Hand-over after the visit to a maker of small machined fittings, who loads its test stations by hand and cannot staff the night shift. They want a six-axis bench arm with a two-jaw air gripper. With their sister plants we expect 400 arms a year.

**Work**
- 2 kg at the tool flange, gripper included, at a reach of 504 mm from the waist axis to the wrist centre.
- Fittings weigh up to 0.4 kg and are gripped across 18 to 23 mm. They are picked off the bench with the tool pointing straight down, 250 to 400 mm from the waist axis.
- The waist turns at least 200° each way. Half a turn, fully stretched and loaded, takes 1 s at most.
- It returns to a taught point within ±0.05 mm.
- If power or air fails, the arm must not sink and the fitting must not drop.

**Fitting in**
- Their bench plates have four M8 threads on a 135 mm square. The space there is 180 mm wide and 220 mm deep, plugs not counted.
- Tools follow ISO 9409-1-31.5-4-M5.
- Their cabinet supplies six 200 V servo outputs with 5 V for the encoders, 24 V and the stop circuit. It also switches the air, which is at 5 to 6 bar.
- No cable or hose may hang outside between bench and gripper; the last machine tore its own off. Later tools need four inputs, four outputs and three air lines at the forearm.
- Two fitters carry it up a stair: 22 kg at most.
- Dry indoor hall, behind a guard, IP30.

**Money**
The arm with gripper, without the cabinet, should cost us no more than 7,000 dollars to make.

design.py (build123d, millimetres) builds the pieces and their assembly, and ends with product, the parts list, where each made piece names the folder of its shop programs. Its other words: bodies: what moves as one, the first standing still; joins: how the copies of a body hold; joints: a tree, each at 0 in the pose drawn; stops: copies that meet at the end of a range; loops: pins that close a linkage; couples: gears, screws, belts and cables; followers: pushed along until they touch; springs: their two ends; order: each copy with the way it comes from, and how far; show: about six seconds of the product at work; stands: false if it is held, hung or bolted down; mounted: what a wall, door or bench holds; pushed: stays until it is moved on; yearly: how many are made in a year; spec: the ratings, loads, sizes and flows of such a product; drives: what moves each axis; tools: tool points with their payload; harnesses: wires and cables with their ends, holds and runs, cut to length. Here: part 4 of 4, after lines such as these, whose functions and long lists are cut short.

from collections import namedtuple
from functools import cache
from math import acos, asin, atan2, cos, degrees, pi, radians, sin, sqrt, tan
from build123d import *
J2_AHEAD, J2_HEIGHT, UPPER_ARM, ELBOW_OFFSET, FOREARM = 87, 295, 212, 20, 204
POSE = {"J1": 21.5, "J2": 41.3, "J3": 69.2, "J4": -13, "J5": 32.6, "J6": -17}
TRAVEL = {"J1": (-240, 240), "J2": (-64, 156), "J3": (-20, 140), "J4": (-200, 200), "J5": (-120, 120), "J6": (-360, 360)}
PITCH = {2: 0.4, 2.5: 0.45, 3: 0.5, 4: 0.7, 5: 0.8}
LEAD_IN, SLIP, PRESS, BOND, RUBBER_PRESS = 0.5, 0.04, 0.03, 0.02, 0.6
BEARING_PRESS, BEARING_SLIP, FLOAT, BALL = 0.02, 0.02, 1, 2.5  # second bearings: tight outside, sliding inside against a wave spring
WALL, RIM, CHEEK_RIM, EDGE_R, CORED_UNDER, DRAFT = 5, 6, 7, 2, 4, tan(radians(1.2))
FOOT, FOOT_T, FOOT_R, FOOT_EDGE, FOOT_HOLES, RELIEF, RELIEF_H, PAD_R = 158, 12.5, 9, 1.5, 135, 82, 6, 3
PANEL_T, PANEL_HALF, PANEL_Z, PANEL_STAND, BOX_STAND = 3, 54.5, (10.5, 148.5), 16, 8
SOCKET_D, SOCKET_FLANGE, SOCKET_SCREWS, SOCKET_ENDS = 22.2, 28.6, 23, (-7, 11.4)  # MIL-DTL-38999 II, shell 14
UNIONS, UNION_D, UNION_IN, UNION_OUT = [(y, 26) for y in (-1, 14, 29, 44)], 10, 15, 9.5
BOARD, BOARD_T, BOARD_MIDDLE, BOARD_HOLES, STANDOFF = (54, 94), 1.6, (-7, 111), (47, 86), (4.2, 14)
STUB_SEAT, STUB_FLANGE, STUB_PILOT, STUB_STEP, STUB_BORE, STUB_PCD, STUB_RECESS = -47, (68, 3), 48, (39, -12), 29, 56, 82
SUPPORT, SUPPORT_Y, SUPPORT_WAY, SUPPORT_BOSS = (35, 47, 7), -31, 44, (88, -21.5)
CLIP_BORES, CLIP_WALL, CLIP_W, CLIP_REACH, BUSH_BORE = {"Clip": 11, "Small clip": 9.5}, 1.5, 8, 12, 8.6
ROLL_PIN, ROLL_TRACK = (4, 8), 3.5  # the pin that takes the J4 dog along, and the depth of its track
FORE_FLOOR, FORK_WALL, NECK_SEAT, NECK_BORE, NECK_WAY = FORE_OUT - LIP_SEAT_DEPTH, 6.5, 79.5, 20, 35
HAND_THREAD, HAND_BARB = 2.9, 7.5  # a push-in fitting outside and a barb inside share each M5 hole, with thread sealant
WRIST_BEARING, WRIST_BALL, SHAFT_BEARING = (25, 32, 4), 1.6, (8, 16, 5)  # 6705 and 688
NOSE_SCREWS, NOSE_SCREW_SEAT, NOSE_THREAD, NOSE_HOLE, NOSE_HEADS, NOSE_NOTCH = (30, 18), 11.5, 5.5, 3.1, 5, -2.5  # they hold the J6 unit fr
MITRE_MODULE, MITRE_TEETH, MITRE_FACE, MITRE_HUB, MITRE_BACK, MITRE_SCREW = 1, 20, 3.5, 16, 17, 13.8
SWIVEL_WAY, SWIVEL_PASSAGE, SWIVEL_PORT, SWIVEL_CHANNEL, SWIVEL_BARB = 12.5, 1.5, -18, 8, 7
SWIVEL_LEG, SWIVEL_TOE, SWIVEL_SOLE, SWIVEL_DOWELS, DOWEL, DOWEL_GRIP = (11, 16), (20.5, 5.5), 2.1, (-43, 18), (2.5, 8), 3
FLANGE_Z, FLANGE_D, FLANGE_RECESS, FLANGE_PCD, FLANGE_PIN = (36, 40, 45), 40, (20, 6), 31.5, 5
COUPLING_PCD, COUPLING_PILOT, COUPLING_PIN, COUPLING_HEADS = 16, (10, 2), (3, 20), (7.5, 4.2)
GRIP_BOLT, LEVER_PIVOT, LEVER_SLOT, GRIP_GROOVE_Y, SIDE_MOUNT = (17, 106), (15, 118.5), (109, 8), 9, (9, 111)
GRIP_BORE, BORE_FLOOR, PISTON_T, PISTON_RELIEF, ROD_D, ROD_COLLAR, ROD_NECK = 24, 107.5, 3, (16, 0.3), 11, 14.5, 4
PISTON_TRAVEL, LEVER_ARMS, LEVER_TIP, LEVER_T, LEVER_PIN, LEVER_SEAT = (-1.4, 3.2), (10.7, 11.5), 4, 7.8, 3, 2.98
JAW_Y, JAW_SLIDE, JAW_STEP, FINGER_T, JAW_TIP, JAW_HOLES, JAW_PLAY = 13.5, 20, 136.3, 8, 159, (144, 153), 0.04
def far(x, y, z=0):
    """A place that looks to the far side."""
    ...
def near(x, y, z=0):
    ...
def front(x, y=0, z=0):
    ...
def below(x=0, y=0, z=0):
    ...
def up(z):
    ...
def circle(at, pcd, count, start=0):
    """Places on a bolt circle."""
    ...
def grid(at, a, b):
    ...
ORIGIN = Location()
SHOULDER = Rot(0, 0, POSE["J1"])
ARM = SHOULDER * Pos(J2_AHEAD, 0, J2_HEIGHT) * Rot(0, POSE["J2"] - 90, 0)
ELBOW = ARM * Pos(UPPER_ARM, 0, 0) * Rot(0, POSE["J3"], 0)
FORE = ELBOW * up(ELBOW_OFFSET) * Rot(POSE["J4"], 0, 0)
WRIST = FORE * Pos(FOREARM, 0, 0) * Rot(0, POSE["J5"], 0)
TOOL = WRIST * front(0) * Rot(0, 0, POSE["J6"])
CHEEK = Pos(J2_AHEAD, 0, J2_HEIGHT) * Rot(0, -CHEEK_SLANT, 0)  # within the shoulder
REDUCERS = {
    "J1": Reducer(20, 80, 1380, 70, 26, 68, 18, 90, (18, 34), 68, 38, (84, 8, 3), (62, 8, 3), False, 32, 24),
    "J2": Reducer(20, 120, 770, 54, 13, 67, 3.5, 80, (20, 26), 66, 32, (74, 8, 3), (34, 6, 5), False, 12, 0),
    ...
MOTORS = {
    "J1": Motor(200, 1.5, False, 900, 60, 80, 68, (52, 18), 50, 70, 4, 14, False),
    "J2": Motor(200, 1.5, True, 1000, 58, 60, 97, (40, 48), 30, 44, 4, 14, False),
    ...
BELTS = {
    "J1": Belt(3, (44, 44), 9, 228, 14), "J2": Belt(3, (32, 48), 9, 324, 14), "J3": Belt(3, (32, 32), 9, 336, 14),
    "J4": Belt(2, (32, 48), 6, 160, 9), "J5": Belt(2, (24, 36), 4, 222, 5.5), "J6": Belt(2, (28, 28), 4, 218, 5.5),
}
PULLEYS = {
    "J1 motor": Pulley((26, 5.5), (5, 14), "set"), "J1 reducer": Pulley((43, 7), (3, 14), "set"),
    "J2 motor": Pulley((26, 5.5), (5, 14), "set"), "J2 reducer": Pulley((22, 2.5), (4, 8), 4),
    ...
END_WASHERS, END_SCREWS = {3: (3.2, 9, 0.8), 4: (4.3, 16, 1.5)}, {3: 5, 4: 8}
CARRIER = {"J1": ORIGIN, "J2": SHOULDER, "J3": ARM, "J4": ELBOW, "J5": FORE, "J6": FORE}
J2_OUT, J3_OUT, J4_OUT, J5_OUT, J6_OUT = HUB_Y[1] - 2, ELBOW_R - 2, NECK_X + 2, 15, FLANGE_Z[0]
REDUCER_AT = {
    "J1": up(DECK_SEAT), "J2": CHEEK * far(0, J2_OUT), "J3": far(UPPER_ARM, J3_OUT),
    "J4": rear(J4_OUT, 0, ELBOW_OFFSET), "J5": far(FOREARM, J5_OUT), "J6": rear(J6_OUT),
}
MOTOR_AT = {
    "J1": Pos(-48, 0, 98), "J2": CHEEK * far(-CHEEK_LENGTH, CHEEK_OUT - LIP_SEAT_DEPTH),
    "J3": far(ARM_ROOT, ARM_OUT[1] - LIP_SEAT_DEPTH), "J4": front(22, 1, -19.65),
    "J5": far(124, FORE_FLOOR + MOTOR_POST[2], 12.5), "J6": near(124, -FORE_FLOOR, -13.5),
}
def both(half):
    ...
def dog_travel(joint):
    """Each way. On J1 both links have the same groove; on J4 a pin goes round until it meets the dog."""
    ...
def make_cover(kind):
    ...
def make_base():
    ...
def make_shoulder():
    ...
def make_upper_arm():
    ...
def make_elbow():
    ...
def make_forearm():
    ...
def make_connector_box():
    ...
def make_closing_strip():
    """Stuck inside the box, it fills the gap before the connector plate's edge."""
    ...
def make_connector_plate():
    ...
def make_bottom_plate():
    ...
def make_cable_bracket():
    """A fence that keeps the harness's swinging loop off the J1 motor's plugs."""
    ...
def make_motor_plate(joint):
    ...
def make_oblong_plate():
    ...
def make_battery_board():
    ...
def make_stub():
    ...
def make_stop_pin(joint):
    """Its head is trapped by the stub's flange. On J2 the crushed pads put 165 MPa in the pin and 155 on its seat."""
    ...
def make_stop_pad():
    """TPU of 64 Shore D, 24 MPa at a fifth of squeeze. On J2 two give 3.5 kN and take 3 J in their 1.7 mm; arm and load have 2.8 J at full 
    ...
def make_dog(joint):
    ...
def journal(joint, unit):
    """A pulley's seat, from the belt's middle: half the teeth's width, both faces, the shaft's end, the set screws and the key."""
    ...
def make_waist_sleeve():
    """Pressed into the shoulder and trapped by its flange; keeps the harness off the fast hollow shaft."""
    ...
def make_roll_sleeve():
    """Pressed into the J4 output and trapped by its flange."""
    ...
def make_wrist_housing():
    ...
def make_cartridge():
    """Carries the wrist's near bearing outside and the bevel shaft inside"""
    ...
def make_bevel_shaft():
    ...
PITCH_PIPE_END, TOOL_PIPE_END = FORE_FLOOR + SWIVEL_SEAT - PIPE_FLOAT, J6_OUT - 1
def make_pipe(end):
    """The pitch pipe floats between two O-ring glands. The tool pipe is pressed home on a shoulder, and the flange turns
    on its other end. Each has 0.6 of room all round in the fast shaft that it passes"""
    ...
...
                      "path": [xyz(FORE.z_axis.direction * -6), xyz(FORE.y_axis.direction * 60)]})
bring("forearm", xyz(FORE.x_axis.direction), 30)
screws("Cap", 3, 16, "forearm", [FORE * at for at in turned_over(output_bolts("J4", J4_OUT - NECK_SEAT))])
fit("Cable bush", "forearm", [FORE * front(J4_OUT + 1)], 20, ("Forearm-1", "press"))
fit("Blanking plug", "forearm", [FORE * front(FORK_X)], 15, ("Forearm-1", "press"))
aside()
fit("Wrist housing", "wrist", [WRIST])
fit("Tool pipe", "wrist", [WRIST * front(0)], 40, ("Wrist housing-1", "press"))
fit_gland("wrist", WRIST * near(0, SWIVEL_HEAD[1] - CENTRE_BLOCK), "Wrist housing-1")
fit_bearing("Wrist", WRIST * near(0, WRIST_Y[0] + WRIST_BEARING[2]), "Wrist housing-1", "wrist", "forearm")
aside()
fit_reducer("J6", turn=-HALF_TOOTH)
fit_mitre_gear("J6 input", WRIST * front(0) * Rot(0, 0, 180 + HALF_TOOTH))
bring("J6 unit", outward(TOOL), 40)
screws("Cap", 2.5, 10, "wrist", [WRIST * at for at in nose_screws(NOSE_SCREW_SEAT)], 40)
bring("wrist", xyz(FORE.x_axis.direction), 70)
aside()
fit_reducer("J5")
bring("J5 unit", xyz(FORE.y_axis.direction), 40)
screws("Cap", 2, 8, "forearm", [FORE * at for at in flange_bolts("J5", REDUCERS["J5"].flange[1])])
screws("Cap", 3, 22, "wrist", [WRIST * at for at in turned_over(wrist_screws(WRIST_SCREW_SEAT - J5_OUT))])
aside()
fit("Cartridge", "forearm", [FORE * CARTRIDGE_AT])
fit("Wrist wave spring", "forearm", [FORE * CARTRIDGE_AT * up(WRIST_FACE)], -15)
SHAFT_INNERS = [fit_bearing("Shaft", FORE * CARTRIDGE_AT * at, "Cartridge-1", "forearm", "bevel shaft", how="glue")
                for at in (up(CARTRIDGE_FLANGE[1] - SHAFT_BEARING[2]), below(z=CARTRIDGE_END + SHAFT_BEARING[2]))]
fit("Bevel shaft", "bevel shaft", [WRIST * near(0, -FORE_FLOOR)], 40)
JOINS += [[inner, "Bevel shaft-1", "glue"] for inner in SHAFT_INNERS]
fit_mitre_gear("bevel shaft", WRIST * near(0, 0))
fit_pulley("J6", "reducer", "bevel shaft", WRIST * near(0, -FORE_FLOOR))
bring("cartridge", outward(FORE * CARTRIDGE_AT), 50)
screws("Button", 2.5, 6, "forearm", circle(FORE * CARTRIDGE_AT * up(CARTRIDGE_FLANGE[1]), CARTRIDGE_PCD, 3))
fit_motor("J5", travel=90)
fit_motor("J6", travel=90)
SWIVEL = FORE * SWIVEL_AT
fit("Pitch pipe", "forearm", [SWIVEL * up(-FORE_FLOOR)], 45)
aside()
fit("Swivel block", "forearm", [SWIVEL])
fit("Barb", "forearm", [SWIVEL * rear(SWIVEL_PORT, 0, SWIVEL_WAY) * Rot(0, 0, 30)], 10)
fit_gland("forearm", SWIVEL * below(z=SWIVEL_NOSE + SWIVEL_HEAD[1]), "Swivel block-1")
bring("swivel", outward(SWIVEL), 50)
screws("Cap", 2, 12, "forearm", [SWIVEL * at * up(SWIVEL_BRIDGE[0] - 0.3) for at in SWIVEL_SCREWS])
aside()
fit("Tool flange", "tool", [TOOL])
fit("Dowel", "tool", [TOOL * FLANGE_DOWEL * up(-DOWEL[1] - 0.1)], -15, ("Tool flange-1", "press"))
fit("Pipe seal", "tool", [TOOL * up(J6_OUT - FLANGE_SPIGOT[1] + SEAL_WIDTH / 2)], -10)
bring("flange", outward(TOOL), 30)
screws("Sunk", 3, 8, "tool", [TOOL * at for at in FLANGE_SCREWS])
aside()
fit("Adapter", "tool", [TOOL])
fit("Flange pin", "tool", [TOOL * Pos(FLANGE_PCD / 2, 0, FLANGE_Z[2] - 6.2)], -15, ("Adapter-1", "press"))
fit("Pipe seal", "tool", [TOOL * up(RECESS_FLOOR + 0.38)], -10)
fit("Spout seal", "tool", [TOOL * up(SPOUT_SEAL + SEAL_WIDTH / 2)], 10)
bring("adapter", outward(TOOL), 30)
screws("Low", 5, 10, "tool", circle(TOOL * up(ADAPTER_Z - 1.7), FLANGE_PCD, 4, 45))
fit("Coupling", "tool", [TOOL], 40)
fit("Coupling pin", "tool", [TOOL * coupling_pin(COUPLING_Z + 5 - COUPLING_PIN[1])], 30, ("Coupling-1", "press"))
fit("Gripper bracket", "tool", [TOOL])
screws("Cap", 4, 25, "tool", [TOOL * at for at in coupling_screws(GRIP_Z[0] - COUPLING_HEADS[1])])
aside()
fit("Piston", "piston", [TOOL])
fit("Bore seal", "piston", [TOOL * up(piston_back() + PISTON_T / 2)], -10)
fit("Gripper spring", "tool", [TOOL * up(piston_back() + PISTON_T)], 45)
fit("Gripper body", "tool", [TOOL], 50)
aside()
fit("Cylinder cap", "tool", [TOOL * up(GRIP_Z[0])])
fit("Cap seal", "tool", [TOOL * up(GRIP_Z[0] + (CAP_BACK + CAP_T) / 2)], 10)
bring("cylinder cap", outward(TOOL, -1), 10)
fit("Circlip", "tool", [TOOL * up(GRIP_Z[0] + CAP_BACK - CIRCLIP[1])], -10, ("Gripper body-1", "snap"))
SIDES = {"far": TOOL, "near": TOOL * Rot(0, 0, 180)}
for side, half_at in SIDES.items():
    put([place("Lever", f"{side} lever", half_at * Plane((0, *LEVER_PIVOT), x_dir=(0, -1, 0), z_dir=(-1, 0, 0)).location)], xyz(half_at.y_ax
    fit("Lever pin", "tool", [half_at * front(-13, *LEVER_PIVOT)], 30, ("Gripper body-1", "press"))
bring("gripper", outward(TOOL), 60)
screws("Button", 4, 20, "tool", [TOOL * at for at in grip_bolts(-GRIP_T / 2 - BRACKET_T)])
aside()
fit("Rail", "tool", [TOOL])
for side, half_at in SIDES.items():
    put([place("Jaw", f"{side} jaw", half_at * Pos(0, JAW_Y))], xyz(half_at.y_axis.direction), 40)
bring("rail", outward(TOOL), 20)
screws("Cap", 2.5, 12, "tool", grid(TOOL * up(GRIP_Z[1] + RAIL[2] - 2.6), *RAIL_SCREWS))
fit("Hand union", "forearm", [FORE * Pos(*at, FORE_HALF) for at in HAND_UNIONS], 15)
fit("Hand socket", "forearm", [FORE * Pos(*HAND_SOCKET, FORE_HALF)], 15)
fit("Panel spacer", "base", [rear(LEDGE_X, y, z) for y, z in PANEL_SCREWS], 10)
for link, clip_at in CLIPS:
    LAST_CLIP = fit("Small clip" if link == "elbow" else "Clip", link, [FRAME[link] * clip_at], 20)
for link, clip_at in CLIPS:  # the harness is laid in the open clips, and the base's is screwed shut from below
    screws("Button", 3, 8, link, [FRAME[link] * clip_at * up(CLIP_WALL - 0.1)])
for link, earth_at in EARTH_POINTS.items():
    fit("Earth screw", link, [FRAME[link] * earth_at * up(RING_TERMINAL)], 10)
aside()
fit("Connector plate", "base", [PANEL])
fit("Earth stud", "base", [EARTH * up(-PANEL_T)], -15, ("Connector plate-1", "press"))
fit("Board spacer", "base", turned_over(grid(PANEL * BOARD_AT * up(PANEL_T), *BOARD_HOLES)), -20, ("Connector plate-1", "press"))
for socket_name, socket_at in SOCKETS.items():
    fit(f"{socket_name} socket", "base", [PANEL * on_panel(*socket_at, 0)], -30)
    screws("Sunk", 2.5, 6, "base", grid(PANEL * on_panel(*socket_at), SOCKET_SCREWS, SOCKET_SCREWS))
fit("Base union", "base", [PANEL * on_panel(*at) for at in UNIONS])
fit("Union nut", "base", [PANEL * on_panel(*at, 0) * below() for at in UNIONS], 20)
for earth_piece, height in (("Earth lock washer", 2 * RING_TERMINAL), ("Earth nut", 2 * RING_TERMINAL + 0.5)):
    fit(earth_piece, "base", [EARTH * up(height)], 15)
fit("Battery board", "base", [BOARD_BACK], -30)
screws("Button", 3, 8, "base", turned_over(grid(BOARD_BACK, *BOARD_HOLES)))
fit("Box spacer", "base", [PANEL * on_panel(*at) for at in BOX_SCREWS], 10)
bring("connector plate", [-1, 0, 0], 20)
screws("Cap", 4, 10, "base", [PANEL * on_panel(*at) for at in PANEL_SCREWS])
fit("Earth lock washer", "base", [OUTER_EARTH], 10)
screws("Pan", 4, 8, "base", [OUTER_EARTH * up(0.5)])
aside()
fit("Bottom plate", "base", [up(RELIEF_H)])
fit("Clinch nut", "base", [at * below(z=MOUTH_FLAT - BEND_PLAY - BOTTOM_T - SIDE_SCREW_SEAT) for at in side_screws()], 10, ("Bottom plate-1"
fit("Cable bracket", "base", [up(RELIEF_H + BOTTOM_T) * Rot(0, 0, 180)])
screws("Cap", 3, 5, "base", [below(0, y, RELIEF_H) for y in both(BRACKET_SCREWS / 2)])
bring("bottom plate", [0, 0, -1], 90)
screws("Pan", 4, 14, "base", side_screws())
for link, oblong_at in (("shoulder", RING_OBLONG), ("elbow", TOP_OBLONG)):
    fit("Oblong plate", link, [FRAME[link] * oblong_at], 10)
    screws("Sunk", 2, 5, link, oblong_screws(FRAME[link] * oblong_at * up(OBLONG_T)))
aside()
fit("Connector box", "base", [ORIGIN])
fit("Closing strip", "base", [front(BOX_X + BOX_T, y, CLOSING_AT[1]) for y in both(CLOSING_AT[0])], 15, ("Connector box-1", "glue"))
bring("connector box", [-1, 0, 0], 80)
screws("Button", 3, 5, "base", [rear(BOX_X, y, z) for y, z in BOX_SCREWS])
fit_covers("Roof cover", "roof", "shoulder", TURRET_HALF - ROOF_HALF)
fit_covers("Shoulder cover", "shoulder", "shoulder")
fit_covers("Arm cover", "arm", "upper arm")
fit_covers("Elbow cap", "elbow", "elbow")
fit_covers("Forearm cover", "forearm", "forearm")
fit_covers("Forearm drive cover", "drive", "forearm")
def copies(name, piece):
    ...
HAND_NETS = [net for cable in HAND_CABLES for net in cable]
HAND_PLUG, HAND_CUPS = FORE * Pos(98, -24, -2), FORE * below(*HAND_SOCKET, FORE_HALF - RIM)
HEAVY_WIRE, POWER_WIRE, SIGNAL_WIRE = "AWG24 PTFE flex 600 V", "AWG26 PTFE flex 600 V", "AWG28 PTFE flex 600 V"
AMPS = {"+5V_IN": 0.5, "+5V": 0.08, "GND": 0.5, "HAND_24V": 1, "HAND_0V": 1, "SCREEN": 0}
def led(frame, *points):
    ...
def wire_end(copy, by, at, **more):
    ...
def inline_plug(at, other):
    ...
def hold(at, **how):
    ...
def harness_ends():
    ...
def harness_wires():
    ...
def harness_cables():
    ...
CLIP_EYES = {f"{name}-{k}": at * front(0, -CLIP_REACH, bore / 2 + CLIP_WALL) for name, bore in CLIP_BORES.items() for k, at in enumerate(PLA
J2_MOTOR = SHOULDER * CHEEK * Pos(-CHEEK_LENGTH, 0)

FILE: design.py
BREAKOUTS = {
    "plate": far(-85, -2, 52), "box": front(-66, 42, 90), "sockets": Pos(-56, 40, 72) * Rot(0, 70, 0),
    "hoses": Pos(-45, 41, 42) * Rot(0, 30, 0), "trunk": Pos(-20, 40, 82) * Rot(0, 65, 0),
}
HARNESS = {
    "name": "Arm",
    "after": LAST_CLIP,
    "ends": harness_ends(),
    "holds": {
        **{f"clip {k}": hold(at, by=clip) for k, (clip, at) in enumerate(CLIP_EYES.items(), 1)},
        "bush": hold(FORE * front(J4_OUT + 1 + CLIP_W / 2), by="Cable bush-1"),
        **{name: hold(at) for name, at in BREAKOUTS.items()},
    },
    "runs": [
        ["power", 30, "plate"],
        ["supply earth", 62, "plate"],
        ["plate earth", 35, "plate"],
        ["base earth", 60, "plate"],
        ["plate", 80, [-84, 24, 44], [-76, 38, 54], "sockets"],
        ["signal", 45, "sockets"],
        ["feed", 55, "box"],
        ["rails", 42, [-89, 48, 104], [-81, 49, 96], "box"],
        ["box", 50, "trunk"],
        ["sockets", 39, "trunk"],
        ["J1 power", 75, "hoses"],
        ["J1 encoder", 65, [-48, 17, 15], [-50, 28, 13], [-52, 39, 24], "hoses"],
        ["air in 1", 75, "hoses"],
        ["air in 2", 55, "hoses"],
        ["air in 3", 50, "hoses"],
        ["air in 4", 48, "hoses"],
        ["hoses", 50, "trunk"],
        ["trunk", 44, "clip 1"],
        ["clip 1", 480, [42, 26, 88], [52, 0, 74], [44, -30, 52], [20, -44, 28], [2, -26, 21], [0, -4, 34], [0, 0, 55], [0, 0, 110], [0, 0, 170],
         *led(J2_MOTOR, (-30, -3, -27), (-10, -10, -31), (12, -16, -28), (26, -26, -14), (31, -42, -4), (39, -55, -1)), "clip 2"],
        ["clip 2", 95, *led(J2_MOTOR, (66, -57, 8), (58, -58, 17), (30, -62, 17)), "J2 power"],
        ["clip 2", 100, *led(J2_MOTOR, (66, -59, 8), (58, -60, 15), (30, -63, 12)), "J2 brake"],
        ["clip 2", 130, *led(J2_MOTOR, (68, -59, -9), (58, -61, -20), (32, -62, -20), (8, -63, -13)), "J2 encoder"],
        ["clip 2", 53, "shoulder earth"],
        ["clip 2", 272, *led(SHOULDER * CHEEK, (-18, -59, 0)), *led(ARM, (0, -44, 0), (1, -22, 0), (17, -4, 0), (41, -1, 0), (61, -11, 0), (66, -30, 0),
         (72, -52, 0), (92, -61, 0)), "clip 3"],
        ["clip 3", 90, *led(ARM, (149, -57, 8), (142, -58, 17), (120, -58, 17)), "J3 power"],
        ["clip 3", 90, *led(ARM, (149, -59, 8), (142, -60, 15), (120, -57, 13)), "J3 brake"],
        ["clip 3", 125, *led(ARM, (151, -59, -9), (142, -60, -20), (120, -60, -19), (98, -56, -11)), "J3 encoder"],
        ["clip 3", 34, "upper arm earth"],
        ["clip 3", 187, *led(ARM, (194, -59, 0)), *led(ELBOW, (-3, -44, -1), (-5, -27, -2), (-18, -15, -5), (-38, -14, -5), (-49, -1, -1)), "clip 4"],
        ["clip 4", 95, *led(ELBOW, (-56, 18, 22), (-62, 6, 28), (-63, -8, 16), (-64, -7, -10)), "J4 power"],
        ["clip 4", 100, *led(ELBOW, (-55, 19, 23), (-61, 8, 32), (-63, -2, 18), (-64, 5, -8)), "J4 encoder"],
        ["clip 4", 110, *led(ELBOW, (-56, 18, 22), (-60, 2, 30), (-60, -15, 16), (-58, -19, -10), (-50, -21, -15)), "elbow earth"],
        ["clip 4", 220, *led(ELBOW, (-48, 19, 24), (-46, 10, 41), (-52, -8, 39), (-61, -14, 20), (-50, -10, 4), (-25, -5, 6), (0, -1, 16),
         (22, 0, ELBOW_OFFSET), (50, 0, ELBOW_OFFSET)), "bush"],
        ["bush", 35, "J5 power"],
        ["bush", 40, "J5 brake"],
        ["bush", 44, "J5 encoder"],
        ["bush", 45, "J6 power"],
        ["bush", 50, "J6 encoder"],
        ["bush", 45, "forearm earth"],
        ["bush", 85, *led(FORE, (92, -6, -12), (98, -17, -20)), "hand"],
        ["bush", 36, "air out 1"],
        ["bush", 38, "air out 2"],
        ["bush", 44, "air out 3"],
        ["bush", 132, *led(FORE, (93, -12, 3), (96, -30, 5), (114, -41, 10), (140, -41, 13), (160, -41.5, 12.6)), "air out 4"],
    ],
    "wires": harness_wires(),
    "cables": harness_cables(),
}
HAND_LEAD = {  # plugs in, so that the harness can be drawn back through J4 to change its belt
    "name": "Hand",
    "after": LAST_CLIP,
    "ends": {
        "socket": wire_end("Hand socket-1", "solder", HAND_CUPS, pins={str(k + 1): xyz(cup.position) for k, cup in enumerate(circle(HAND_CUPS, 7, len(HAND_NETS)))}),
        "plug": inline_plug(HAND_PLUG, "Arm.hand"),
    },
    "holds": {},
    "runs": [["socket", 30, "plug"]],
    "wires": [[net, f"socket.{pin}", f"plug.{pin}", f"{SIGNAL_WIRE} grey", AMPS.get(net, 0.05)] for pin, net in enumerate(HAND_NETS, 1)],
}


if __name__ == "__main__":
    assembly = Compound(children=[
        *copies("Base", make_base()),  # Base
        *copies("J1 dog", make_dog("J1")),  # J1 dog
        *copies("Shoulder", make_shoulder()),  # Shoulder
        *copies("Waist sleeve", make_waist_sleeve()),  # Waist sleeve
        *copies("J1 reducer ring", make_reducer_ring("J1")),  # J1 reducer ring
        *copies("J1 reducer hub", make_reducer_hub("J1")),  # J1 reducer hub
        *copies("J1 wave generator", make_wave_generator("J1")),  # J1 wave generator
        *copies("J1 reducer pulley", make_pulley("J1", "reducer")),  # J1 reducer pulley
        *copies("J1 motor", make_motor("J1")),  # J1 motor
        *copies("J1 rotor", make_rotor("J1")),  # J1 rotor
        *copies("J1 motor plate", make_motor_plate("J1")),  # J1 motor plate
        *copies("J1 motor pulley", make_pulley("J1", "motor")),  # J1 motor pulley
        *copies("Washer M4", make_ring(4.3, 9, 0.8)),  # Washer M4
        *copies("Key 3x14", make_key(3, 14)),  # Key 3x14
        *copies("Key 4x8", make_key(4, 8)),  # Key 4x8
        *copies("Key 5x14", make_key(5, 14)),  # Key 5x14
        *copies("End washer M3", make_ring(*END_WASHERS[3])),  # End washer M3
        *copies("End washer M4", make_ring(*END_WASHERS[4])),  # End washer M4
        *copies("J1 belt", make_belt("J1")),  # J1 belt
        *copies("Upper arm", make_upper_arm()),  # Upper arm
        *copies("J2 reducer ring", make_reducer_ring("J2")),  # J2 reducer ring
        *copies("J2 reducer hub", make_reducer_hub("J2")),  # J2 reducer hub
        *copies("J2 wave generator", make_wave_generator("J2")),  # J2 wave generator
        *copies("J2 reducer pulley", make_pulley("J2", "reducer")),  # J2 reducer pulley
        *copies("Support outer ring", make_outer_ring(*SUPPORT, BALL)),  # Support outer ring
        *copies("Support inner ring", make_inner_ring(*SUPPORT, BALL)),  # Support inner ring
        *copies("Long stop pin", make_stop_pin("J2")),  # Long stop pin
        *copies("Stop pin", make_stop_pin("J3")),  # Stop pin
        *copies("Stop pad", make_stop_pad()),  # Stop pad
        *copies("Support wave spring", make_wave_spring(SUPPORT[0] + 0.3, STUB_STEP[0] - 0.4)),  # Support wave spring
        *copies("Stub", make_stub()),  # Stub
        *copies("J2 motor", make_motor("J2")),  # J2 motor
        *copies("J2 rotor", make_rotor("J2")),  # J2 rotor
        *copies("J2 motor plate", make_motor_plate("J2")),  # J2 motor plate
        *copies("J2 motor pulley", make_pulley("J2", "motor")),  # J2 motor pulley
        *copies("J2 belt", make_belt("J2")),  # J2 belt
        *copies("Elbow", make_elbow()),  # Elbow
        *copies("J3 reducer ring", make_reducer_ring("J3")),  # J3 reducer ring
        *copies("J3 reducer hub", make_reducer_hub("J3")),  # J3 reducer hub
        *copies("J3 wave generator", make_wave_generator("J3")),  # J3 wave generator
        *copies("J3 reducer pulley", make_pulley("J3", "reducer")),  # J3 reducer pulley
        *copies("J3 motor", make_motor("J3")),  # J3 motor
        *copies("J3 rotor", make_rotor("J3")),  # J3 rotor
        *copies("J3 motor plate", make_motor_plate("J3")),  # J3 motor plate
        *copies("J3 motor pulley", make_pulley("J3", "motor")),  # J3 motor pulley
        *copies("J3 belt", make_belt("J3")),  # J3 belt
        *copies("J4 reducer ring", make_reducer_ring("J4")),  # J4 reducer ring
        *copies("J4 reducer hub", make_reducer_hub("J4")),  # J4 reducer hub
        *copies("J4 wave generator", make_wave_generator("J4")),  # J4 wave generator
        *copies("J4 reducer pulley", make_pulley("J4", "reducer")),  # J4 reducer pulley
        *copies("J4 motor", make_motor("J4")),  # J4 motor
        *copies("J4 rotor", make_rotor("J4")),  # J4 rotor
        *copies("J4 motor plate", make_motor_plate("J4")),  # J4 motor plate
        *copies("J4 motor pulley", make_pulley("J4", "motor")),  # J4 motor pulley
        *copies("J4 belt", make_belt("J4")),  # J4 belt
        *copies("Roll sleeve", make_roll_sleeve()),  # Roll sleeve
        *copies("Forearm", make_forearm()),  # Forearm
        *copies("J4 dog", make_dog("J4")),  # J4 dog
        *copies("Dowel", make_dowel(*DOWEL)),  # Dowel
        *copies("Roll pin", make_dowel(*ROLL_PIN)),  # Roll pin
        *copies("Cable bush", make_ring(BUSH_BORE, NECK_BORE + RUBBER_PRESS, CLIP_W)),  # Cable bush
        *copies("Blanking plug", make_blanking_plug()),  # Blanking plug
        *copies("Wrist housing", make_wrist_housing()),  # Wrist housing
        *copies("Wrist outer ring", make_outer_ring(*WRIST_BEARING, WRIST_BALL)),  # Wrist outer ring
        *copies("Wrist inner ring", make_inner_ring(*WRIST_BEARING, WRIST_BALL)),  # Wrist inner ring
        *copies("J5 reducer ring", make_reducer_ring("J5")),  # J5 reducer ring
        *copies("J5 reducer hub", make_reducer_hub("J5")),  # J5 reducer hub
        *copies("J5 wave generator", make_wave_generator("J5")),  # J5 wave generator
        *copies("J5 reducer pulley", make_pulley("J5", "reducer")),  # J5 reducer pulley
        *copies("Cartridge", make_cartridge()),  # Cartridge
        *copies("Wrist wave spring", make_wave_spring(WRIST_BEARING[0] + 0.2, WRIST_BEARING[0] + 2.2)),  # Wrist wave spring
        *copies("Shaft outer ring", make_outer_ring(*SHAFT_BEARING)),  # Shaft outer ring
        *copies("Shaft inner ring", make_inner_ring(*SHAFT_BEARING)),  # Shaft inner ring
        *copies("Bevel shaft", make_bevel_shaft()),  # Bevel shaft
        *copies("Mitre gear", make_mitre_gear()),  # Mitre gear
        *copies("J6 reducer pulley", make_pulley("J6", "reducer")),  # J6 reducer pulley
        *copies("J6 reducer ring", make_reducer_ring("J6")),  # J6 reducer ring
        *copies("J6 reducer hub", make_reducer_hub("J6")),  # J6 reducer hub
        *copies("J6 wave generator", make_wave_generator("J6")),  # J6 wave generator
        *copies("J5 motor", make_motor("J5")),  # J5 motor
        *copies("J5 rotor", make_rotor("J5")),  # J5 rotor
        *copies("Wrist motor plate", make_motor_plate("J5")),  # Wrist motor plate
        *copies("J5 motor pulley", make_pulley("J5", "motor")),  # J5 motor pulley
        *copies("J5 belt", make_belt("J5")),  # J5 belt
        *copies("J6 motor", make_motor("J6")),  # J6 motor
        *copies("J6 rotor", make_rotor("J6")),  # J6 rotor
        *copies("J6 motor pulley", make_pulley("J6", "motor")),  # J6 motor pulley
        *copies("J6 belt", make_belt("J6")),  # J6 belt
        *copies("Pitch pipe", make_pipe(PITCH_PIPE_END)),  # Pitch pipe
        *copies("Swivel head", make_swivel_head()),  # Swivel head
        *copies("Swivel block", make_swivel_block()),  # Swivel block
        *copies("Barb", make_barb(3, 3, 4.5, SWIVEL_BARB)),  # Barb
        *copies("Tool pipe", make_pipe(TOOL_PIPE_END)),  # Tool pipe
        *copies("Tool flange", make_tool_flange()),  # Tool flange
        *copies("Adapter", make_adapter()),  # Adapter
        *copies("Flange pin", make_dowel(FLANGE_PIN, 10)),  # Flange pin
        *copies("Coupling", make_coupling()),  # Coupling
        *copies("Coupling pin", make_dowel(*COUPLING_PIN)),  # Coupling pin
        *copies("Spout seal", make_o_ring(4, 1)),  # Spout seal
        *copies("Gripper bracket", make_gripper_bracket()),  # Gripper bracket
        *copies("Piston", make_piston()),  # Piston
        *copies("Bore seal", make_o_ring(22, 1)),  # Bore seal
        *copies("Gripper spring", make_gripper_spring()),  # Gripper spring
        *copies("Gripper body", make_gripper_body()),  # Gripper body
        *copies("Cylinder cap", make_cylinder_cap()),  # Cylinder cap
        *copies("Cap seal", make_o_ring(23, 1)),  # Cap seal
        *copies("Circlip", make_circlip()),  # Circlip
        *copies("Pipe seal", make_o_ring(3, 1)),  # Pipe seal
        *copies("Lever", make_lever()),  # Lever
        *copies("Lever pin", make_dowel(LEVER_PIN, 26)),  # Lever pin
        *copies("Rail", make_rail()),  # Rail
        *copies("Jaw", make_jaw()),  # Jaw
        *copies("Hand union", make_hand_union()),  # Hand union
        *copies("Hand barb", make_barb(5, HAND_THREAD, 7, HAND_BARB)),  # Hand barb
        *copies("Hand socket", make_hand_socket()),  # Hand socket
        *copies("Clip", make_clip(CLIP_BORES["Clip"])),  # Clip
        *copies("Small clip", make_clip(CLIP_BORES["Small clip"])),  # Small clip
        *copies("Connector plate", make_connector_plate()),  # Connector plate
        *copies("Power socket", make_socket()),  # Power socket
        *copies("Signal socket", make_socket()),  # Signal socket
        *copies("Base union", make_base_union()),  # Base union

        *copies("Union nut", make_nut(UNION_D, 12, 3)),  # Union nut
        *copies("Earth screw", make_earth_screw()),  # Earth screw
        *copies("Earth stud", make_earth_stud()),  # Earth stud
        *copies("Earth lock washer", make_ring(4.3, 8, 0.5)),  # Earth lock washer
        *copies("Earth nut", make_nut(4, 7, 3.2)),  # Earth nut
        *copies("Board spacer", make_ring(3, *STANDOFF)),  # Board spacer
        *copies("Battery board", make_battery_board()),  # Battery board
        *copies("Box spacer", make_spacer(3, 5.5, BOX_STAND)),  # Box spacer
        *copies("Panel spacer", make_spacer(4, 7, PANEL_STAND)),  # Panel spacer
        *copies("Bottom plate", make_bottom_plate()),  # Bottom plate
        *copies("Clinch nut", make_clinch_nut()),  # Clinch nut
        *copies("Cable bracket", make_cable_bracket()),  # Cable bracket
        *copies("Oblong plate", make_oblong_plate()),  # Oblong plate
        *copies("Connector box", make_connector_box()),  # Connector box
        *copies("Closing strip", make_closing_strip()),  # Closing strip
        *copies("Roof cover", make_cover("roof")),  # Roof cover
        *copies("Insert M3", make_insert()),  # Insert M3
        *copies("Shoulder cover", make_cover("shoulder")),  # Shoulder cover
        *copies("Arm cover", make_cover("arm")),  # Arm cover
        *copies("Elbow cap", make_cover("elbow")),  # Elbow cap
        *copies("Forearm cover", make_cover("forearm")),  # Forearm cover
        *copies("Forearm drive cover", make_cover("drive")),  # Forearm drive cover
        *copies("Button screw M2.5x6", make_screw("Button", 2.5, 6)),  # Button screw M2.5x6
        *copies("Button screw M3x5", make_screw("Button", 3, 5)),  # Button screw M3x5
        *copies("Button screw M3x8", make_screw("Button", 3, 8)),  # Button screw M3x8
        *copies("Button screw M3x10", make_screw("Button", 3, 10)),  # Button screw M3x10
        *copies("Button screw M4x8", make_screw("Button", 4, 8)),  # Button screw M4x8
        *copies("Button screw M4x20", make_screw("Button", 4, 20)),  # Button screw M4x20
        *copies("Cap screw M2x8", make_screw("Cap", 2, 8)),  # Cap screw M2x8
        *copies("Cap screw M2x12", make_screw("Cap", 2, 12)),  # Cap screw M2x12
        *copies("Cap screw M2.5x10", make_screw("Cap", 2.5, 10)),  # Cap screw M2.5x10
        *copies("Cap screw M2.5x12", make_screw("Cap", 2.5, 12)),  # Cap screw M2.5x12
        *copies("Cap screw M3x5", make_screw("Cap", 3, 5)),  # Cap screw M3x5
        *copies("Cap screw M3x12", make_screw("Cap", 3, 12)),  # Cap screw M3x12
        *copies("Cap screw M3x16", make_screw("Cap", 3, 16)),  # Cap screw M3x16
        *copies("Cap screw M3x22", make_screw("Cap", 3, 22)),  # Cap screw M3x22
        *copies("Cap screw M4x10", make_screw("Cap", 4, 10)),  # Cap screw M4x10
        *copies("Cap screw M4x12", make_screw("Cap", 4, 12)),  # Cap screw M4x12
        *copies("Cap screw M4x25", make_screw("Cap", 4, 25)),  # Cap screw M4x25
        *copies("Cap screw M5x14", make_screw("Cap", 5, 14)),  # Cap screw M5x14
        *copies("Low screw M5x10", make_screw("Low", 5, 10)),  # Low screw M5x10
        *copies("Pan screw M4x8", make_screw("Pan", 4, 8)),  # Pan screw M4x8
        *copies("Pan screw M4x14", make_screw("Pan", 4, 14)),  # Pan screw M4x14
        *copies("Set screw M3x4", make_screw("Set", 3, 4)),  # Set screw M3x4
        *copies("Sunk screw M2x5", make_screw("Sunk", 2, 5)),  # Sunk screw M2x5
        *copies("Sunk screw M2x6", make_screw("Sunk", 2, 6)),  # Sunk screw M2x6
        *copies("Sunk screw M2.5x6", make_screw("Sunk", 2.5, 6)),  # Sunk screw M2.5x6
        *copies("Sunk screw M3x8", make_screw("Sunk", 3, 8)),  # Sunk screw M3x8
        *copies("Sunk screw M3x14", make_screw("Sunk", 3, 14)),  # Sunk screw M3x14
    ])

PAINT, PLASTIC, GREY = "#e2e2d6 paint", "#eeeee4 plastic", "#7d7d76 anodised aluminium"
MADE = {
    "Base": ("cast iron", PAINT),
    **{name: ("aluminium A356", PAINT) for name in ("Shoulder", "Upper arm", "Elbow", "Forearm")},
    **{name: ("ABS V0", PLASTIC) for name in ("Shoulder cover", "Roof cover", "Arm cover", "Elbow cap", "Forearm cover", "Forearm drive cover")},
    "Wrist housing": ("aluminium 6061-T6", PAINT),
    "Connector box": ("steel DC01", PAINT),
    **{name: ("steel DC01", "zinc steel") for name in ("Connector plate", "Bottom plate", "Cable bracket", "Wrist motor plate",
      *[f"{j} motor plate" for j in JOINTS[:4]])},
    **{name: ("stainless steel 304", "stainless steel") for name in ("Oblong plate", "Pitch pipe", "Tool pipe")},
    **{name: ("steel C45", "blackened steel") for name in ("Stub", "Cartridge", "Bevel shaft")},
    **{name: ("acetal (POM)", "white plastic") for name in ("Waist sleeve", "Roll sleeve")},
    **{name: ("aluminium 6061-T6", "aluminium") for name in ("Swivel block", "Adapter", "Coupling", "Cylinder cap")},
    **{name: ("aluminium 6061-T6", GREY) for name in ("Gripper bracket", "Gripper body")},
    **{name: ("stainless steel 303", "stainless steel") for name in ("Tool flange", "Piston")},
    **{name: ("alloy steel 42CrMo4", "#7d7d76 steel") for name in ("Rail", "Jaw", "Lever")},
    **{name: ("alloy steel 42CrMo4", "blackened steel") for name in ("Stop pin", "Long stop pin", "J1 dog", "J4 dog")},
    "Stop pad": ("TPU", "#d08a20 rubber"),
    "Swivel head": ("brass C360", "brass"),
    "Gripper spring": ("spring steel", "steel"),
    "Battery board": ("FR4", "green"),
}
STANDARDS = {"Cap": "ISO4762", "Button": "ISO7380", "Sunk": "ISO10642", "Set": "ISO4026", "Pan": "ISO7045", "Low": "extra-low small-head socket screw"}


def thread(d, places, depth, male=False, pitch=None):
    return [{"male": male, "d": d, "pitch": pitch or PITCH[d], "from": xyz(at.position), "to": xyz((at * up(-depth)).position)} for at in places]


def bought(name, material, finish, grams, **more):
    return {"bought": name, "material": material, "finish": finish, "grams": round(grams, 1), **more}


def bought_pulley(joint, unit):
    belt, ((hub, length), key, held), j = BELTS[joint], PULLEYS[f"{joint} {unit}"], journal(joint, unit)
    teeth = belt.teeth[unit == "reducer"]
    bore = f"bore {j.d}" + (f" with {key[0]} mm keyway" if key else " with flat" * (held != "set"))
    grams = 0.0085 * ((pulley_tip(belt.pitch, teeth) ** 2 - j.d**2 / 4) * (j.face - j.shoulder - abs(length)) + (hub**2 - j.d**2) / 4 * abs(length))
    return bought(f"{'flanged ' * (unit == 'motor')}timing pulley {belt.pitch}GT, {teeth} teeth, {bore}", "aluminium", "aluminium", grams,
                  threads=thread(3, pulley_threads(joint, unit), (hub - j.d) / 2))


def drive_pieces(joint):
    u, m, b = REDUCERS[joint], MOTORS[joint], BELTS[joint]
    unit = f"{joint} strain wave reducer, size {u.size}, {u.ratio}:1, {'hollow shaft, ' * bool(u.bore)}sealed, with crossed roller bearing"
    motor = f"{joint} AC servo motor 200 V {m.watts} W, {m.frame} frame, absolute encoder{', 24 V holding brake' * m.brake}"
    (pcd, count, screw), ring = u.out_bolts, 0.35 if joint == "J1" else 0.55
    held = PULLEYS[f"{joint} reducer"].held
    end_thread = thread(held, [shaft_tip(joint)], END_SCREWS[held]) if held in END_SCREWS else []
    back_threads = thread(u.bolts[2], grid(up(u.length), *NOSE_SCREWS), NOSE_THREAD) if joint == "J6" else []
    return {
        f"{joint} reducer ring": bought(unit, "steel", "steel", ring * u.grams, threads=back_threads),
        f"{joint} reducer hub": bought(unit, "steel", "steel", (0.85 - ring) * u.grams,
          threads=thread(screw, circle(below(), pcd, count, 180 / count), hub_thread(joint))),
        f"{joint} wave generator": bought(unit, "steel", "steel", 0.15 * u.grams, threads=end_thread),
        f"{joint} motor": bought(motor, "aluminium", "black paint", 0.88 * m.grams, threads=thread(m.screw, circle(ORIGIN, m.pcd, 4, 45), 2.5 * m.screw)),
        f"{joint} rotor": bought(motor, "steel", "steel", 0.12 * m.grams),
        **{f"{joint} {on} pulley": bought_pulley(joint, on) for on in ("motor", "reducer")},
        f"{joint} belt": bought(f"timing belt {b.length}-{b.pitch}GT-{b.width}", "rubber CR", "black rubber", b.length * b.width * b.pitch / 1200),
    }


def hinge(name, on, moves, at, **more):
    return {"name": name, "type": "hinge", "on": on, "moves": moves, "at": xyz(at.position), "axis": outward(at), **more}


AXES = {"J1": REDUCER_AT["J1"], "J2": ARM * far(0, 0), "J3": ELBOW * far(0, 0), "J4": FORE * front(J4_OUT), "J5": WRIST * far(0, 0), "J6": TOOL * up(J6_OUT)}


def drive_joints(joint):
    return [
        hinge(joint, ON[joint], MOVES[joint], AXES[joint], range=[round(end - POSE[joint], 1) for end in TRAVEL[joint]]),
        hinge(f"{joint} input", ON[joint], f"{joint} input", AXES[joint]),
        hinge(f"{joint} rotor", "forearm" if joint == "J6" else ON[joint], f"{joint} rotor", CARRIER[joint] * MOTOR_AT[joint]),
    ]


def drive_couples(joint):
    return [
        {"follows": f"{joint} input", "drive": joint, "ratio": -REDUCERS[joint].ratio, "unit": True,
         "between": [f"{joint} wave generator-1", f"{joint} reducer {'ring' if joint == 'J1' else 'hub'}-1"]},
        *[{"follows": "bevel shaft", "drive": "J6 input", "ratio": -1, "between": ["Mitre gear-2", "Mitre gear-1"]}] * (joint == "J6"),
        # The J6 belt also runs when J5 turns, which the controller makes up for ("with" under drives)
        {"follows": f"{joint} rotor", "drive": "bevel shaft" if joint == "J6" else f"{joint} input", "belt": f"{joint} belt-1",
         "between": [f"{joint} motor pulley-1", f"{joint} reducer pulley-1"]},
    ]


def gripper_loops(side, at):
    y, z = LEVER_PIVOT
    return [{"between": [body, f"{side} lever"], "type": "slot", "at": xyz((at * Pos(0, *tip)).position), "axis": xyz(at.x_axis.direction), "along": xyz(along.direction)}
            for body, tip, along in (("piston", (y - LEVER_ARMS[0], z), at.y_axis), (f"{side} jaw", (y, z + LEVER_ARMS[1]), at.z_axis))]


# Rated and peak torque stay within motor x belt x reducer x 0.7, and within the gear set's limits for average and
# repeated peak torque; speed in degrees a second
RATINGS = {"J1": (34, 74, 300), "J2": (49, 87, 150), "J3": (22, 54, 300), "J4": (5.4, 16, 450), "J5": (4.9, 8.3, 450), "J6": (3.1, 8.3, 720)}
PAYLOAD, ARM_KG, GRIPPER_KG = 2, 19, 0.45
HOME, PICK, CARRY, SET_DOWN = (0, 0, 0, 0, 0, 0), (-25, 22, 8, 13, 7, 17), (-65, -30, 5, 70, -60, 100), (-115, 8, 35, 13, -6, 197)
SHUT, OPEN = PISTON_TRAVEL

product = {
    "name": "Six-axis bench arm with two-jaw gripper",
    "yearly": 400,
    "pieces": {
        **{name: {"folder": name.lower().replace(" ", "_"), "material": material, "finish": finish} for name, (material, finish) in MADE.items()},
        **{name: piece for joint in JOINTS for name, piece in drive_pieces(joint).items()},
        **{name: {"bought": f"{STANDARDS[kind]} M{d}x{length}"} for name, (kind, d, length) in SCREWS.items()},
        "Low screw M5x10": bought(f"{STANDARDS['Low']} M5x10", "steel", "blackened steel", 1.7, threads=thread(5, [ORIGIN], 10, True)),
        **{f"Support {ring} ring": bought("ball bearing 6807-2RS, 35 x 47 x 7", "bearing steel", "steel", grams) for ring, grams in (("inner", 11), ("outer", 18))},
        **{f"Wrist {ring} ring": bought("ball bearing 6705-2RS, 25 x 32 x 4", "bearing steel", "steel", grams) for ring, grams in (("inner", 3), ("outer", 4))},
        **{f"Shaft {ring} ring": {"bought": "BEARING 688"} for ring in ("inner", "outer")},
        "Mitre gear": bought("hardened mitre gear, module 1, 20 teeth, bore 8", "steel", "blackened steel", 12, threads=thread(3, mitre_threads(), 4)),
        **{f"Key {w}x{length}": bought(f"parallel key DIN 6885 A {w} x {w} x {length}", "steel", "steel", 0.0075 * w * w * length)
           for w, length in sorted({pulley.key for pulley in PULLEYS.values() if pulley.key})},
        **{f"End washer M{d}": bought(f"wide washer {bore} x {across} x {t}", "steel", "zinc steel", 0.0056 * across**2 * t) for d, (bore, across, t) in END_WASHERS.items()},
        **{f"{name} wave spring": bought(f"bearing preload wave spring for a {d} shaft, 2 free, 40 N at 1", "spring steel", "steel", d / 120, flexible=True)
           for name, d in (("Support", SUPPORT[0]), ("Wrist", WRIST_BEARING[0]))},
        "Circlip": bought("circlip DIN 472 25 x 1.2", "spring steel", "blackened steel", 1.5, flexible=True),
        "Earth screw": bought("pan head earth screw M3x8 with captive toothed washer", "steel", "zinc steel", 0.9, threads=thread(3, [ORIGIN], 7.6, True)),
        "Washer M4": {"bought": "ISO7089 M4"},
        "Earth stud": {"bought": "STUD M4x10"},
        "Clinch nut": {"bought": "CLINCH M4"},
        "Earth lock washer": bought("serrated lock washer M4", "spring steel", "zinc steel", 0.1),
        "Earth nut": {"bought": "ISO4032 M4"},
        "Insert M3": {"bought": "INSERT M3x4"},
        "Flange pin": {"bought": "ISO2338 5x10"},
        "Lever pin": {"bought": "ISO2338 3x26"},
        "Coupling pin": {"bought": "ISO2338 3x20"},
        "Dowel": {"bought": "ISO2338 2.5x8"},
        "Roll pin": {"bought": "ISO2338 4x8"},
        "Spout seal": {"bought": "ORING 4x1"},
        "Cap seal": {"bought": "ORING 23x1"},
        "Bore seal": {"bought": "ORING 22x1"},
        "Pipe seal": {"bought": "ORING 3x1"},
        **{name: bought(f"rubber-lined P-clip, {bore} mm", "steel", "black rubber", 0.3 * bore) for name, bore in CLIP_BORES.items()},
        "Cable bush": bought("split rubber cable bush, 20 mm", "rubber NBR", "black rubber", 2),
        "Blanking plug": bought("push-in rubber blanking plug, 35 mm", "TPE", PLASTIC, 2),
        "Closing strip": bought("self-adhesive solid rubber strip, 6 wide, 7 thick, 80 long", "rubber CR", "black rubber", 4.4),
        **{f"{name} socket": bought(f"circular flange socket, shell 14, 37 sealed crimp contacts, 400 V 5 A, key {key}, with nut plate", "aluminium", "nickel", 18,
                                    threads=thread(2.5, grid(ORIGIN, SOCKET_SCREWS, SOCKET_SCREWS), 3)) for name, key in (("Power", "N"), ("Signal", "A"))},
        "Union nut": bought("bulkhead nut M10x1, 12 across flats", "brass", "nickel", 1.2, threads=thread(UNION_D, [up(3)], 3, pitch=1)),
        "Hand socket": bought("M12 panel socket, 12 pins, 30 V 1.5 A", "brass", "nickel", 9, threads=thread(12, [ORIGIN], RIM, True, 1)),
        "Base union": bought("push-in bulkhead air fitting, 4 mm to 2 mm, M10x1", "brass", "nickel", 14, threads=thread(UNION_D, [ORIGIN], 8, True, 1)),
        "Hand union": bought("push-in air fitting, 4 mm, M5", "brass", "nickel", 2.5, threads=thread(5, [ORIGIN], HAND_THREAD, True)),
        "Hand barb": bought("barbed air fitting, M5, for 2 x 1.2 tube", "brass", "nickel", 1.4, threads=thread(5, [ORIGIN], HAND_THREAD, True)),
        "Barb": bought("barbed air fitting, M3, for 2 x 1.2 tube", "brass", "nickel", 0.5, threads=thread(3, [ORIGIN], 3, True)),
        "Board spacer": {"bought": "STANDOFF M3x14"},
        **{f"{name} spacer": bought(f"hexagon spacer M{d} x {length}, male and female", "steel", "zinc steel", grams,
                                    threads=thread(d, [ORIGIN], 2 * d, True) + thread(d, [up(length)], 2 * d))
           for name, d, length, grams in (("Box", 3, BOX_STAND, 1.7), ("Panel", 4, PANEL_STAND, 5.3))},
    },
    "bodies": BODIES,
    "joins": JOINS,
    "joints": [
        *[entry for joint in JOINTS for entry in drive_joints(joint)],
        *[hinge(f"{joint} dog", link, f"{joint} dog", AXES[joint], range=list(both(dog_travel(joint)))) for joint, link in (("J1", "base"), ("J4", "forearm"))],
        hinge("bevel shaft", "wrist", "bevel shaft", WRIST * near(0, -MITRE_BACK)),
        {**hinge("grip", "tool", "piston", TOOL * up(BORE_FLOOR)), "type": "slide", "range": list(PISTON_TRAVEL)},
        *[hinge(f"{side} lever", "tool", f"{side} lever", at * front(0, *LEVER_PIVOT)) for side, at in SIDES.items()],
        *[{**hinge(f"{side} jaw", "tool", f"{side} jaw", at * far(0, JAW_Y, LEVER_PIVOT[1] + LEVER_ARMS[1])), "type": "slide"} for side, at in SIDES.items()],
    ],
    "stops": [{"joint": "grip", "at": end, "between": ["Piston-1", other]} for end, other in zip(PISTON_TRAVEL, ("Cylinder cap-1", "Gripper body-1"))],
    "followers": [{"joint": f"{joint} dog", "between": [f"{joint} dog-1", by], "pushed": True} for joint, by in (("J1", "Shoulder-1"), ("J4", "Roll pin-1"))],
    "loops": [loop for side, at in SIDES.items() for loop in gripper_loops(side, at)],
    "couples": [couple for joint in JOINTS for couple in drive_couples(joint)],
    "springs": [{"copy": "Gripper spring-1", "from": ["piston", xyz((TOOL * up(piston_back() + PISTON_T)).position)],
      "to": ["tool", xyz((TOOL * up(BORE_FLOOR)).position)]}],
    "drives": [
        *[{"joint": joint, "by": [f"{joint} motor-1", f"{joint} rotor-1"], "rated": rated, "peak": peak, "speed": speed, "brake": MOTORS[joint].brake,
          **({"with": "J5"} if joint == "J6" else {})}
          for joint, (rated, peak, speed) in RATINGS.items()],
        # The supply is 5 to 6 bar; 4.5 opens it fully against the spring and 10 N of seal. With a friction of 0.15 in levers, slides
        # and on the work, the spring grips with 53 to 66 N a jaw. Bare jaws are rated for 0.5 kg and slip at 1.6; work
        # heavier than their rating takes shaped fingers on the jaws' M4 holes.
        {"joint": "grip", "by": ["Gripper body-1", "Piston-1"], "rated": 226, "peak": 271, "speed": 50},
    ],
    "tools": [{"on": "Tool flange-1", "at": xyz((TOOL * up(FLANGE_Z[2])).position), "payload_kg": PAYLOAD}],
    "harnesses": [HARNESS, HAND_LEAD],
    "order": STEPS[0],
    "show": [
        {"move": {**dict(zip(JOINTS, angles)), "grip": grip}, "seconds": seconds}
        for angles, grip, seconds in ((PICK, OPEN, 1.2), (PICK, SHUT, 0.4), (CARRY, SHUT, 1.4), (SET_DOWN, SHUT, 1.4), (SET_DOWN, OPEN, 0.4), (HOME, 0, 1.4))
    ],
    "stands": False,  # bolted down, and works behind a guard
    "mounted": ["Base-1"],
    "spec": {
        "grams": 1000 * (ARM_KG + GRIPPER_KG), "ip": 30, "volts": 200, "watts": sum(motor.watts for motor in MOTORS.values()),
        "mates": [["Base-1", f"holes {FOOT_HOLES}"], ["Tool flange-1", f"PCD {FLANGE_PCD}"]],
        # The piston's 2.1 cm3 at 50 mm/s take 8 normal litres a minute, which lose 0.07 bar in a bore of 0.8 and 0.5 in the hose
        "flows": [{"of": "air", "bar": 5, "in": xyz((SWIVEL * Pos(SWIVEL_PORT - 4, 0, SWIVEL_WAY)).position),
          "out": xyz((TOOL * up(piston_back() - 0.7)).position), "bore": 0.8}],
    },
}
